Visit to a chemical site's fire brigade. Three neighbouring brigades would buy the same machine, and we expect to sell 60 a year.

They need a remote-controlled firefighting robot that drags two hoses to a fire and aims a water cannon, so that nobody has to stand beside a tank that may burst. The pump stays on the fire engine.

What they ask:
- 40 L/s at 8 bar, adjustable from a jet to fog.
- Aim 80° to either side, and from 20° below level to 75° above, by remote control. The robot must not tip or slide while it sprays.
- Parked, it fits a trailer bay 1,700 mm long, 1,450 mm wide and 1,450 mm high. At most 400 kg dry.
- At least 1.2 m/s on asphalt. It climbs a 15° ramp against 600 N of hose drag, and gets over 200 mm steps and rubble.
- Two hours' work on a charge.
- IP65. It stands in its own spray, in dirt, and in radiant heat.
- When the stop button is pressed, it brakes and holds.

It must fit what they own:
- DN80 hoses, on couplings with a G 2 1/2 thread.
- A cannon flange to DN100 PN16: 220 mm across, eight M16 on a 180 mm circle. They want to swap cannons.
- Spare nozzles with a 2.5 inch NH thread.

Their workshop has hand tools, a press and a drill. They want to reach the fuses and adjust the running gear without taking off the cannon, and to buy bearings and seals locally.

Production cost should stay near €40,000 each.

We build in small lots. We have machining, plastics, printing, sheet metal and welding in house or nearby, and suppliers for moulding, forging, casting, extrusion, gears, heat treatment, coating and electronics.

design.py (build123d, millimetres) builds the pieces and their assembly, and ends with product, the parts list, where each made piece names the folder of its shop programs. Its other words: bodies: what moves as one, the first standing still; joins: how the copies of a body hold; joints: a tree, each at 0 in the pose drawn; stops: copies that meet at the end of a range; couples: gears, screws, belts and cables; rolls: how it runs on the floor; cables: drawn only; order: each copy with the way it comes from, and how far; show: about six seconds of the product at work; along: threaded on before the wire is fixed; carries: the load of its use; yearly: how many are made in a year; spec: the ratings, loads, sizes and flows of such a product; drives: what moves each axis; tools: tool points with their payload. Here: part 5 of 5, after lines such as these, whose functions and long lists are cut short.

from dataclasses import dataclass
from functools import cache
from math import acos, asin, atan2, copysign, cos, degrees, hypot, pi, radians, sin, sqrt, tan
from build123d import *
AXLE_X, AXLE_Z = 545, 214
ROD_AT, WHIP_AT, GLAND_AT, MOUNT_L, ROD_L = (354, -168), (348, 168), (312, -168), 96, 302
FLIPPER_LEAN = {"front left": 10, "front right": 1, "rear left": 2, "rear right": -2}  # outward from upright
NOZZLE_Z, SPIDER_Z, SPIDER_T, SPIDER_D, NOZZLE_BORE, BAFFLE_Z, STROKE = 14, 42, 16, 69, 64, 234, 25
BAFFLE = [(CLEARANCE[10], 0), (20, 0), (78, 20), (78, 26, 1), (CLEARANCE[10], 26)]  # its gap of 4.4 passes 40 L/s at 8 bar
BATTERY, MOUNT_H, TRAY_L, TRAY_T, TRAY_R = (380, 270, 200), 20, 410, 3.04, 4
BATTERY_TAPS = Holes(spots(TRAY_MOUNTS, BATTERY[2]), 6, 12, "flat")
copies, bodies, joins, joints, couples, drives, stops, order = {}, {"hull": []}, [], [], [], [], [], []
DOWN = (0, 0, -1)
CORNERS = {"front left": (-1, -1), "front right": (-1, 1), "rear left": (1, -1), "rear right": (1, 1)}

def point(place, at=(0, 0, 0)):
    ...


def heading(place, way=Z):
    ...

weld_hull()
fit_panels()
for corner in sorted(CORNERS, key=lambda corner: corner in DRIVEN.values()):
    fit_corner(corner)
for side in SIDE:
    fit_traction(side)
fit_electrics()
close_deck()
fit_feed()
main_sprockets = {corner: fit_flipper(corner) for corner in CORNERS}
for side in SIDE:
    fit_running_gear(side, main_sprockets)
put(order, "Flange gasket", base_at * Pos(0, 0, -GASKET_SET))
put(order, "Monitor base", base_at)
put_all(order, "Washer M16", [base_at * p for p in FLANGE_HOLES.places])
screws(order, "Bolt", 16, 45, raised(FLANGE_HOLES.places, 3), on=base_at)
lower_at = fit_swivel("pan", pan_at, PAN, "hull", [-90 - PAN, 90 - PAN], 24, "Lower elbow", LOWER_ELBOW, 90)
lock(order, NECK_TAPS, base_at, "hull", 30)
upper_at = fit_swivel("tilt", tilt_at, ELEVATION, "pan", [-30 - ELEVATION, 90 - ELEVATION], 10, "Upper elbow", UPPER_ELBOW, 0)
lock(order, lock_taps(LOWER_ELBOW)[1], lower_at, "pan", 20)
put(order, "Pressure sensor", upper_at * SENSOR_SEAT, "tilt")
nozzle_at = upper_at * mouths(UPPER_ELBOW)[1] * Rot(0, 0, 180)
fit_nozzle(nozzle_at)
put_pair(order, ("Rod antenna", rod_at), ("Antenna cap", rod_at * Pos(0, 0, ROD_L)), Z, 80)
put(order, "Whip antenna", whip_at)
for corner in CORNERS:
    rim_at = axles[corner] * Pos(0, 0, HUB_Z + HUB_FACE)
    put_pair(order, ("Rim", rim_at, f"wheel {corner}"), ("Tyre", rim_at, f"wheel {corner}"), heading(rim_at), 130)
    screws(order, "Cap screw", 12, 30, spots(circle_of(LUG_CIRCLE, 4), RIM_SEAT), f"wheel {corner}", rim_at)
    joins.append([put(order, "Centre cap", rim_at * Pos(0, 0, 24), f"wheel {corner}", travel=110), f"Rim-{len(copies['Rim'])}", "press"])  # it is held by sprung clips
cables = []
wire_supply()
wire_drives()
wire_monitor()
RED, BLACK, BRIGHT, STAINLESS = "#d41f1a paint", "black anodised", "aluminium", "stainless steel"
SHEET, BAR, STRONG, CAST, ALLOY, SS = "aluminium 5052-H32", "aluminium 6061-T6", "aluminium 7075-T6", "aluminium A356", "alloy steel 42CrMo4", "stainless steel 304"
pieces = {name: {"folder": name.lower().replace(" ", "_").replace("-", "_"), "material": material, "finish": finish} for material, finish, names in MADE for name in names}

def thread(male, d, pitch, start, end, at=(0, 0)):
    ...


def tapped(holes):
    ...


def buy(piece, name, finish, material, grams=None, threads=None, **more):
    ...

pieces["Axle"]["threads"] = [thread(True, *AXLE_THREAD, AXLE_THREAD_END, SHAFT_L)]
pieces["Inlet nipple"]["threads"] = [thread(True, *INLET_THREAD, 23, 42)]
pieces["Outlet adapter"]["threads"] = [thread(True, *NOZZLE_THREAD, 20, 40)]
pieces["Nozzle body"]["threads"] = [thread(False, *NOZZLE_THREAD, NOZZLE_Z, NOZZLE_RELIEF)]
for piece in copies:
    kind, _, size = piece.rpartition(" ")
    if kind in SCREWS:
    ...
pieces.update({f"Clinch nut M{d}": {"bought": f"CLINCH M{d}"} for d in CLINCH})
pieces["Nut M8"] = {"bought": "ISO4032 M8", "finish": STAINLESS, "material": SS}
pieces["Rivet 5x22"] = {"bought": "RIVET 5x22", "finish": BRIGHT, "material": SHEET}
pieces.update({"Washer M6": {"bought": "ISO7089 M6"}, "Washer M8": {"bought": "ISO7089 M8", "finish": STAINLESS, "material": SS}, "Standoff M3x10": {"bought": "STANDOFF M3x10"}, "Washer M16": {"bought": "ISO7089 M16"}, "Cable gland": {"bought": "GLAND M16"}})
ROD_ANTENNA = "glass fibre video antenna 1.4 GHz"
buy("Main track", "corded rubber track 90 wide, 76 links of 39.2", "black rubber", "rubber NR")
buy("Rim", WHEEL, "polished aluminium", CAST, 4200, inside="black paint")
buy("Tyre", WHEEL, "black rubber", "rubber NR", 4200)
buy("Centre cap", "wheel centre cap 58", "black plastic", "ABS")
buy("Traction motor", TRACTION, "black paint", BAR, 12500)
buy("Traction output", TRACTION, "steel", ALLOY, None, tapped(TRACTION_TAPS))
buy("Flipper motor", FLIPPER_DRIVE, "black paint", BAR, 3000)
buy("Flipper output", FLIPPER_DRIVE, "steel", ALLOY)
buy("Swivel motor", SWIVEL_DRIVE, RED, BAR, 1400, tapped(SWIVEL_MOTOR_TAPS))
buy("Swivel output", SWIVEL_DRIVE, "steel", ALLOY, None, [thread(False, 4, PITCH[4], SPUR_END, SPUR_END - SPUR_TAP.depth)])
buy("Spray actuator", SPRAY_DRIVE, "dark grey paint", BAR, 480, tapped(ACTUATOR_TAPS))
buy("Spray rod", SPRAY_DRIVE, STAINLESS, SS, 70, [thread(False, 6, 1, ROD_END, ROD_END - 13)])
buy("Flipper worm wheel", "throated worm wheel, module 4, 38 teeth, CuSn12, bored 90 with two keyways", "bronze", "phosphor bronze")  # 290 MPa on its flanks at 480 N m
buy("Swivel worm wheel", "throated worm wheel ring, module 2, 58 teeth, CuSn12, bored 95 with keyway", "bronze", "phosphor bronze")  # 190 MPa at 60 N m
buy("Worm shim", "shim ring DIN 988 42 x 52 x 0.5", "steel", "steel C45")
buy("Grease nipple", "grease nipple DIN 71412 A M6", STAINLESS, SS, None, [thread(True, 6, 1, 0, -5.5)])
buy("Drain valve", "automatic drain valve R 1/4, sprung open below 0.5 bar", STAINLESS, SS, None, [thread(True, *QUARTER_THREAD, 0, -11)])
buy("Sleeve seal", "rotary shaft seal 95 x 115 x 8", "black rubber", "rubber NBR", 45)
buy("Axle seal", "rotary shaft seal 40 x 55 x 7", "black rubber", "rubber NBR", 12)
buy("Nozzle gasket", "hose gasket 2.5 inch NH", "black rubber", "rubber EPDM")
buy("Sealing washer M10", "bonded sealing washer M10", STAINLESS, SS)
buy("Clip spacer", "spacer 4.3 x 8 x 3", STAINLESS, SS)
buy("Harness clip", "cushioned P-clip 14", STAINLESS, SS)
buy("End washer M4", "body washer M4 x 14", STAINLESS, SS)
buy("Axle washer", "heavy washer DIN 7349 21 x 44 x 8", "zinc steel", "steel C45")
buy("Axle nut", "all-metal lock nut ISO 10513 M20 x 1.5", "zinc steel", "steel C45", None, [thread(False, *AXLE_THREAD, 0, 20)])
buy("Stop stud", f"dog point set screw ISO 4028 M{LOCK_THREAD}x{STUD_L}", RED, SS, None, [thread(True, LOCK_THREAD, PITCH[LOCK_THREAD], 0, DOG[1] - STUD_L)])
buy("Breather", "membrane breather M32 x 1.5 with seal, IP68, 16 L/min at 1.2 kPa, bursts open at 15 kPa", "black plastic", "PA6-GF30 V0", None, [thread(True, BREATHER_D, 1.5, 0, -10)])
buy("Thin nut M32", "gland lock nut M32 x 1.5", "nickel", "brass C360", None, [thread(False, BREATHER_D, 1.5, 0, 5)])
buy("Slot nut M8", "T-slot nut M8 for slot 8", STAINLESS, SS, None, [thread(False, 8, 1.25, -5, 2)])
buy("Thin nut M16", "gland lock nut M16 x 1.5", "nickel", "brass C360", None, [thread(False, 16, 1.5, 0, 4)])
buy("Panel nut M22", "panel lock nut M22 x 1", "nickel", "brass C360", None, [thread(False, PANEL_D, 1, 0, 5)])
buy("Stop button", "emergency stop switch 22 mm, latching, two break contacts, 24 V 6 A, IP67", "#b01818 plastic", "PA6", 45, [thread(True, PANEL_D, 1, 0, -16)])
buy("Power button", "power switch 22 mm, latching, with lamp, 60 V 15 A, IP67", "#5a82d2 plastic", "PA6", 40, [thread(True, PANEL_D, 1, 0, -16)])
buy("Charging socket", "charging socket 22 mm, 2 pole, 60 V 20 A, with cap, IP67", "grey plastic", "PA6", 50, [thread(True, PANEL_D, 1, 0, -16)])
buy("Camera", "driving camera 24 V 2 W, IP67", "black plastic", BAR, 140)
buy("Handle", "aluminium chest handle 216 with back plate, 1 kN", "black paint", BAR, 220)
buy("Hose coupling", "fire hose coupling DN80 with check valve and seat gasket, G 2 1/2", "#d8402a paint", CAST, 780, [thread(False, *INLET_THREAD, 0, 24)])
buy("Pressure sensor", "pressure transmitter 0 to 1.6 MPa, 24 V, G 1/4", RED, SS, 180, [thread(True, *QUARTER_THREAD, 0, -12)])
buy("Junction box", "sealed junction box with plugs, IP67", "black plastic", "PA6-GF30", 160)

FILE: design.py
buy("Antenna base", "bulkhead antenna mount, N type", STAINLESS, "brass C360", 150, [thread(True, 16, 1.5, 0, -14), thread(False, 10, 1, MOUNT_L, MOUNT_L - 12)])
buy("Rod antenna", ROD_ANTENNA, "black plastic", "PA6-GF30", 120, [thread(True, 10, 1, 0, -10)])
buy("Antenna cap", ROD_ANTENNA, BRIGHT, BAR)
buy("Whip antenna", "whip antenna 433 MHz with loading coil", "blackened steel", SS, 90, [thread(True, 10, 1, 0, -10)])
buy("Battery", "LiFePO4 battery pack 48 V 60 Ah, 150 A, 300 A peak, with protection board and thermistor", "#28508c paint", SHEET, 28000, tapped(BATTERY_TAPS))
buy("Rubber mount", "rubber mount 25 x 20, M6 stud and thread", "black rubber", "rubber NR", 30, [thread(True, 6, 1, 0, -10), thread(False, 6, 1, MOUNT_H, MOUNT_H - 9)])
buy("Traction driver", "servo driver 48 V 40 A, 100 A peak, CAN, with brake output", "dark grey paint", BAR, 620)
buy("Flipper driver", "servo driver 48 V 12 A, 30 A peak, CAN, with brake output", "dark grey paint", BAR, 300)
buy("Converter", "DC-DC converter 48 V to 24 V 480 W", BRIGHT, BAR, 480)
buy("Radio", "control and video radio module 24 V 10 W", BRIGHT, BAR, 260)
buy("Contactor", "DC contactor 48 V 200 A with precharge and suppressor, coil 24 V 6 W", "black plastic", "PA6-GF30", 380)
buy("Fuse", "fuse block 80 V: 150 A main, 15 A converter, 20 A charging with blocking diode", "black plastic", "PA6-GF30", 220)
buy("Distribution block", "two-pole fused distribution block 200 A: 2 x 60 A, 4 x 15 A", "grey plastic", "PA6-GF30", 300)
# 40 L/s leave at 40 m/s and push back with 1.6 kN; the weight rights the robot with 1800 N m. From its pressure and tilt sensors the
# controller limits the nozzle's lowest angle, so that the weight always rights 1.5 times what the jet tips: on level ground 22 degrees
# at 8 bar and 31 at 10 bar, on a slope of 11 degrees 26 at 8 bar; level only under 6 bar, and -30 degrees only under 5.4 bar. On level
# ground a friction of 0.37 then holds it at 8 bar. The dry nozzle waits at 31 degrees, and the pump's operator shuts the water off
WATER_BAR, JET = 8, 1600

product = {
    "name": "Firefighting water cannon robot",
    "yearly": 60,
    "pieces": pieces,
    "bodies": bodies,
    "joins": joins,
    "joints": joints,
    "stops": stops,
    "couples": couples,
    "drives": drives,
    "rolls": {"along": [-1, 0, 0], "wheels": [[f"wheel {corner}", f"Tyre-{k}"] for k, corner in enumerate(CORNERS, 1)]},
    "tools": [{"on": "Baffle-1", "at": point(nozzle_at, (0, 0, BAFFLE_Z + BAFFLE[-1][1])), "payload_kg": 2}],  # the water that stands in the nozzle
    # Rails: 48 V, 150 A (300 A peak) in 25 mm2 from the battery through the fuse and the contactor to the distribution block, and from
    # there to two traction drivers (40 A, 80 A at peak torque; single cores of 10 mm2 behind 60 A) and four flipper drivers (12 A, 23 A
    # at peak torque; 1.5 mm2 behind 15 A). Each driver feeds its motor by the orange cores, its brake by the same lead (flippers) or a
    # black one (traction), and reads its encoder by the green one; the CAN bus runs from the control board through all six.
    # 24 V, 20 A from the converter, fed by its own fuse and switched by the power button, to the control board. Behind resetting fuses
    # of their own the board feeds the radio (with both cameras and antennas), the pressure sensor, a 3.3 V rail for the monitor's encoders
    # alone and, through the stop button, the contactor's coil: stopping drops it, and the brakes close. Its bridges, each behind its own
    # fuse, drive the pan and tilt motors (4.3 A, 8.5 A peak) and the spray actuator (1 A) through the monitor cable, the junction box and
    # the harness; the stop button shuts all three off. The same way brings back the white encoder leads and the sensor's signal, which
    # shares the spiral lead with the actuator; these inputs bear a short to 24 V. A diode keeps the charging socket dead, behind a fuse.
    "cables": cables,
    "order": order,
    "show": [
        {"move": {"roll": 500}, "seconds": 1.5},
        {"move": {f"flipper {corner}": (60 if end < 0 else 100) - FLIPPER_LEAN[corner] for corner, (end, _) in CORNERS.items()}, "seconds": 1.5},
        {"move": {"pan": 50, "tilt": 30, "spray": STROKE}, "seconds": 1.2},
        {"move": {"pan": -40, "tilt": -15, "spray": 0}, "seconds": 1.5},
        {"move": {"roll": 0, "pan": 0, "tilt": 0, **{f"flipper {corner}": 0 for corner in CORNERS}}, "seconds": 1.5},
    ],
    "carries": [{"on": ["Nozzle body-1"], "newtons": JET, "way": heading(nozzle_at, DOWN)}],
    "spec": {
        "size": [2 * (AXLE_X + AXLE_Z), 1276, 1287],
        "grams": 300000,
        "volts": 48,
        "ip": 65,
        "run_hours": 2,
        "mates": [["Monitor base-1", "PCD 180"]],
        "flows": [{"of": "water", "bar": WATER_BAR, "in": point(inlet, (20, 0, 54)), "out": point(nozzle_at, (48, 0, 268)), "bore": 6} for inlet in copies["Hose coupling"]],
        "loads": [{"in": f"{piece}-1", "bar": WATER_BAR} for piece in ("Y-piece", "Feed pipe", "Riser", "Lower elbow", "Upper elbow", "Nozzle body")],
    },
}
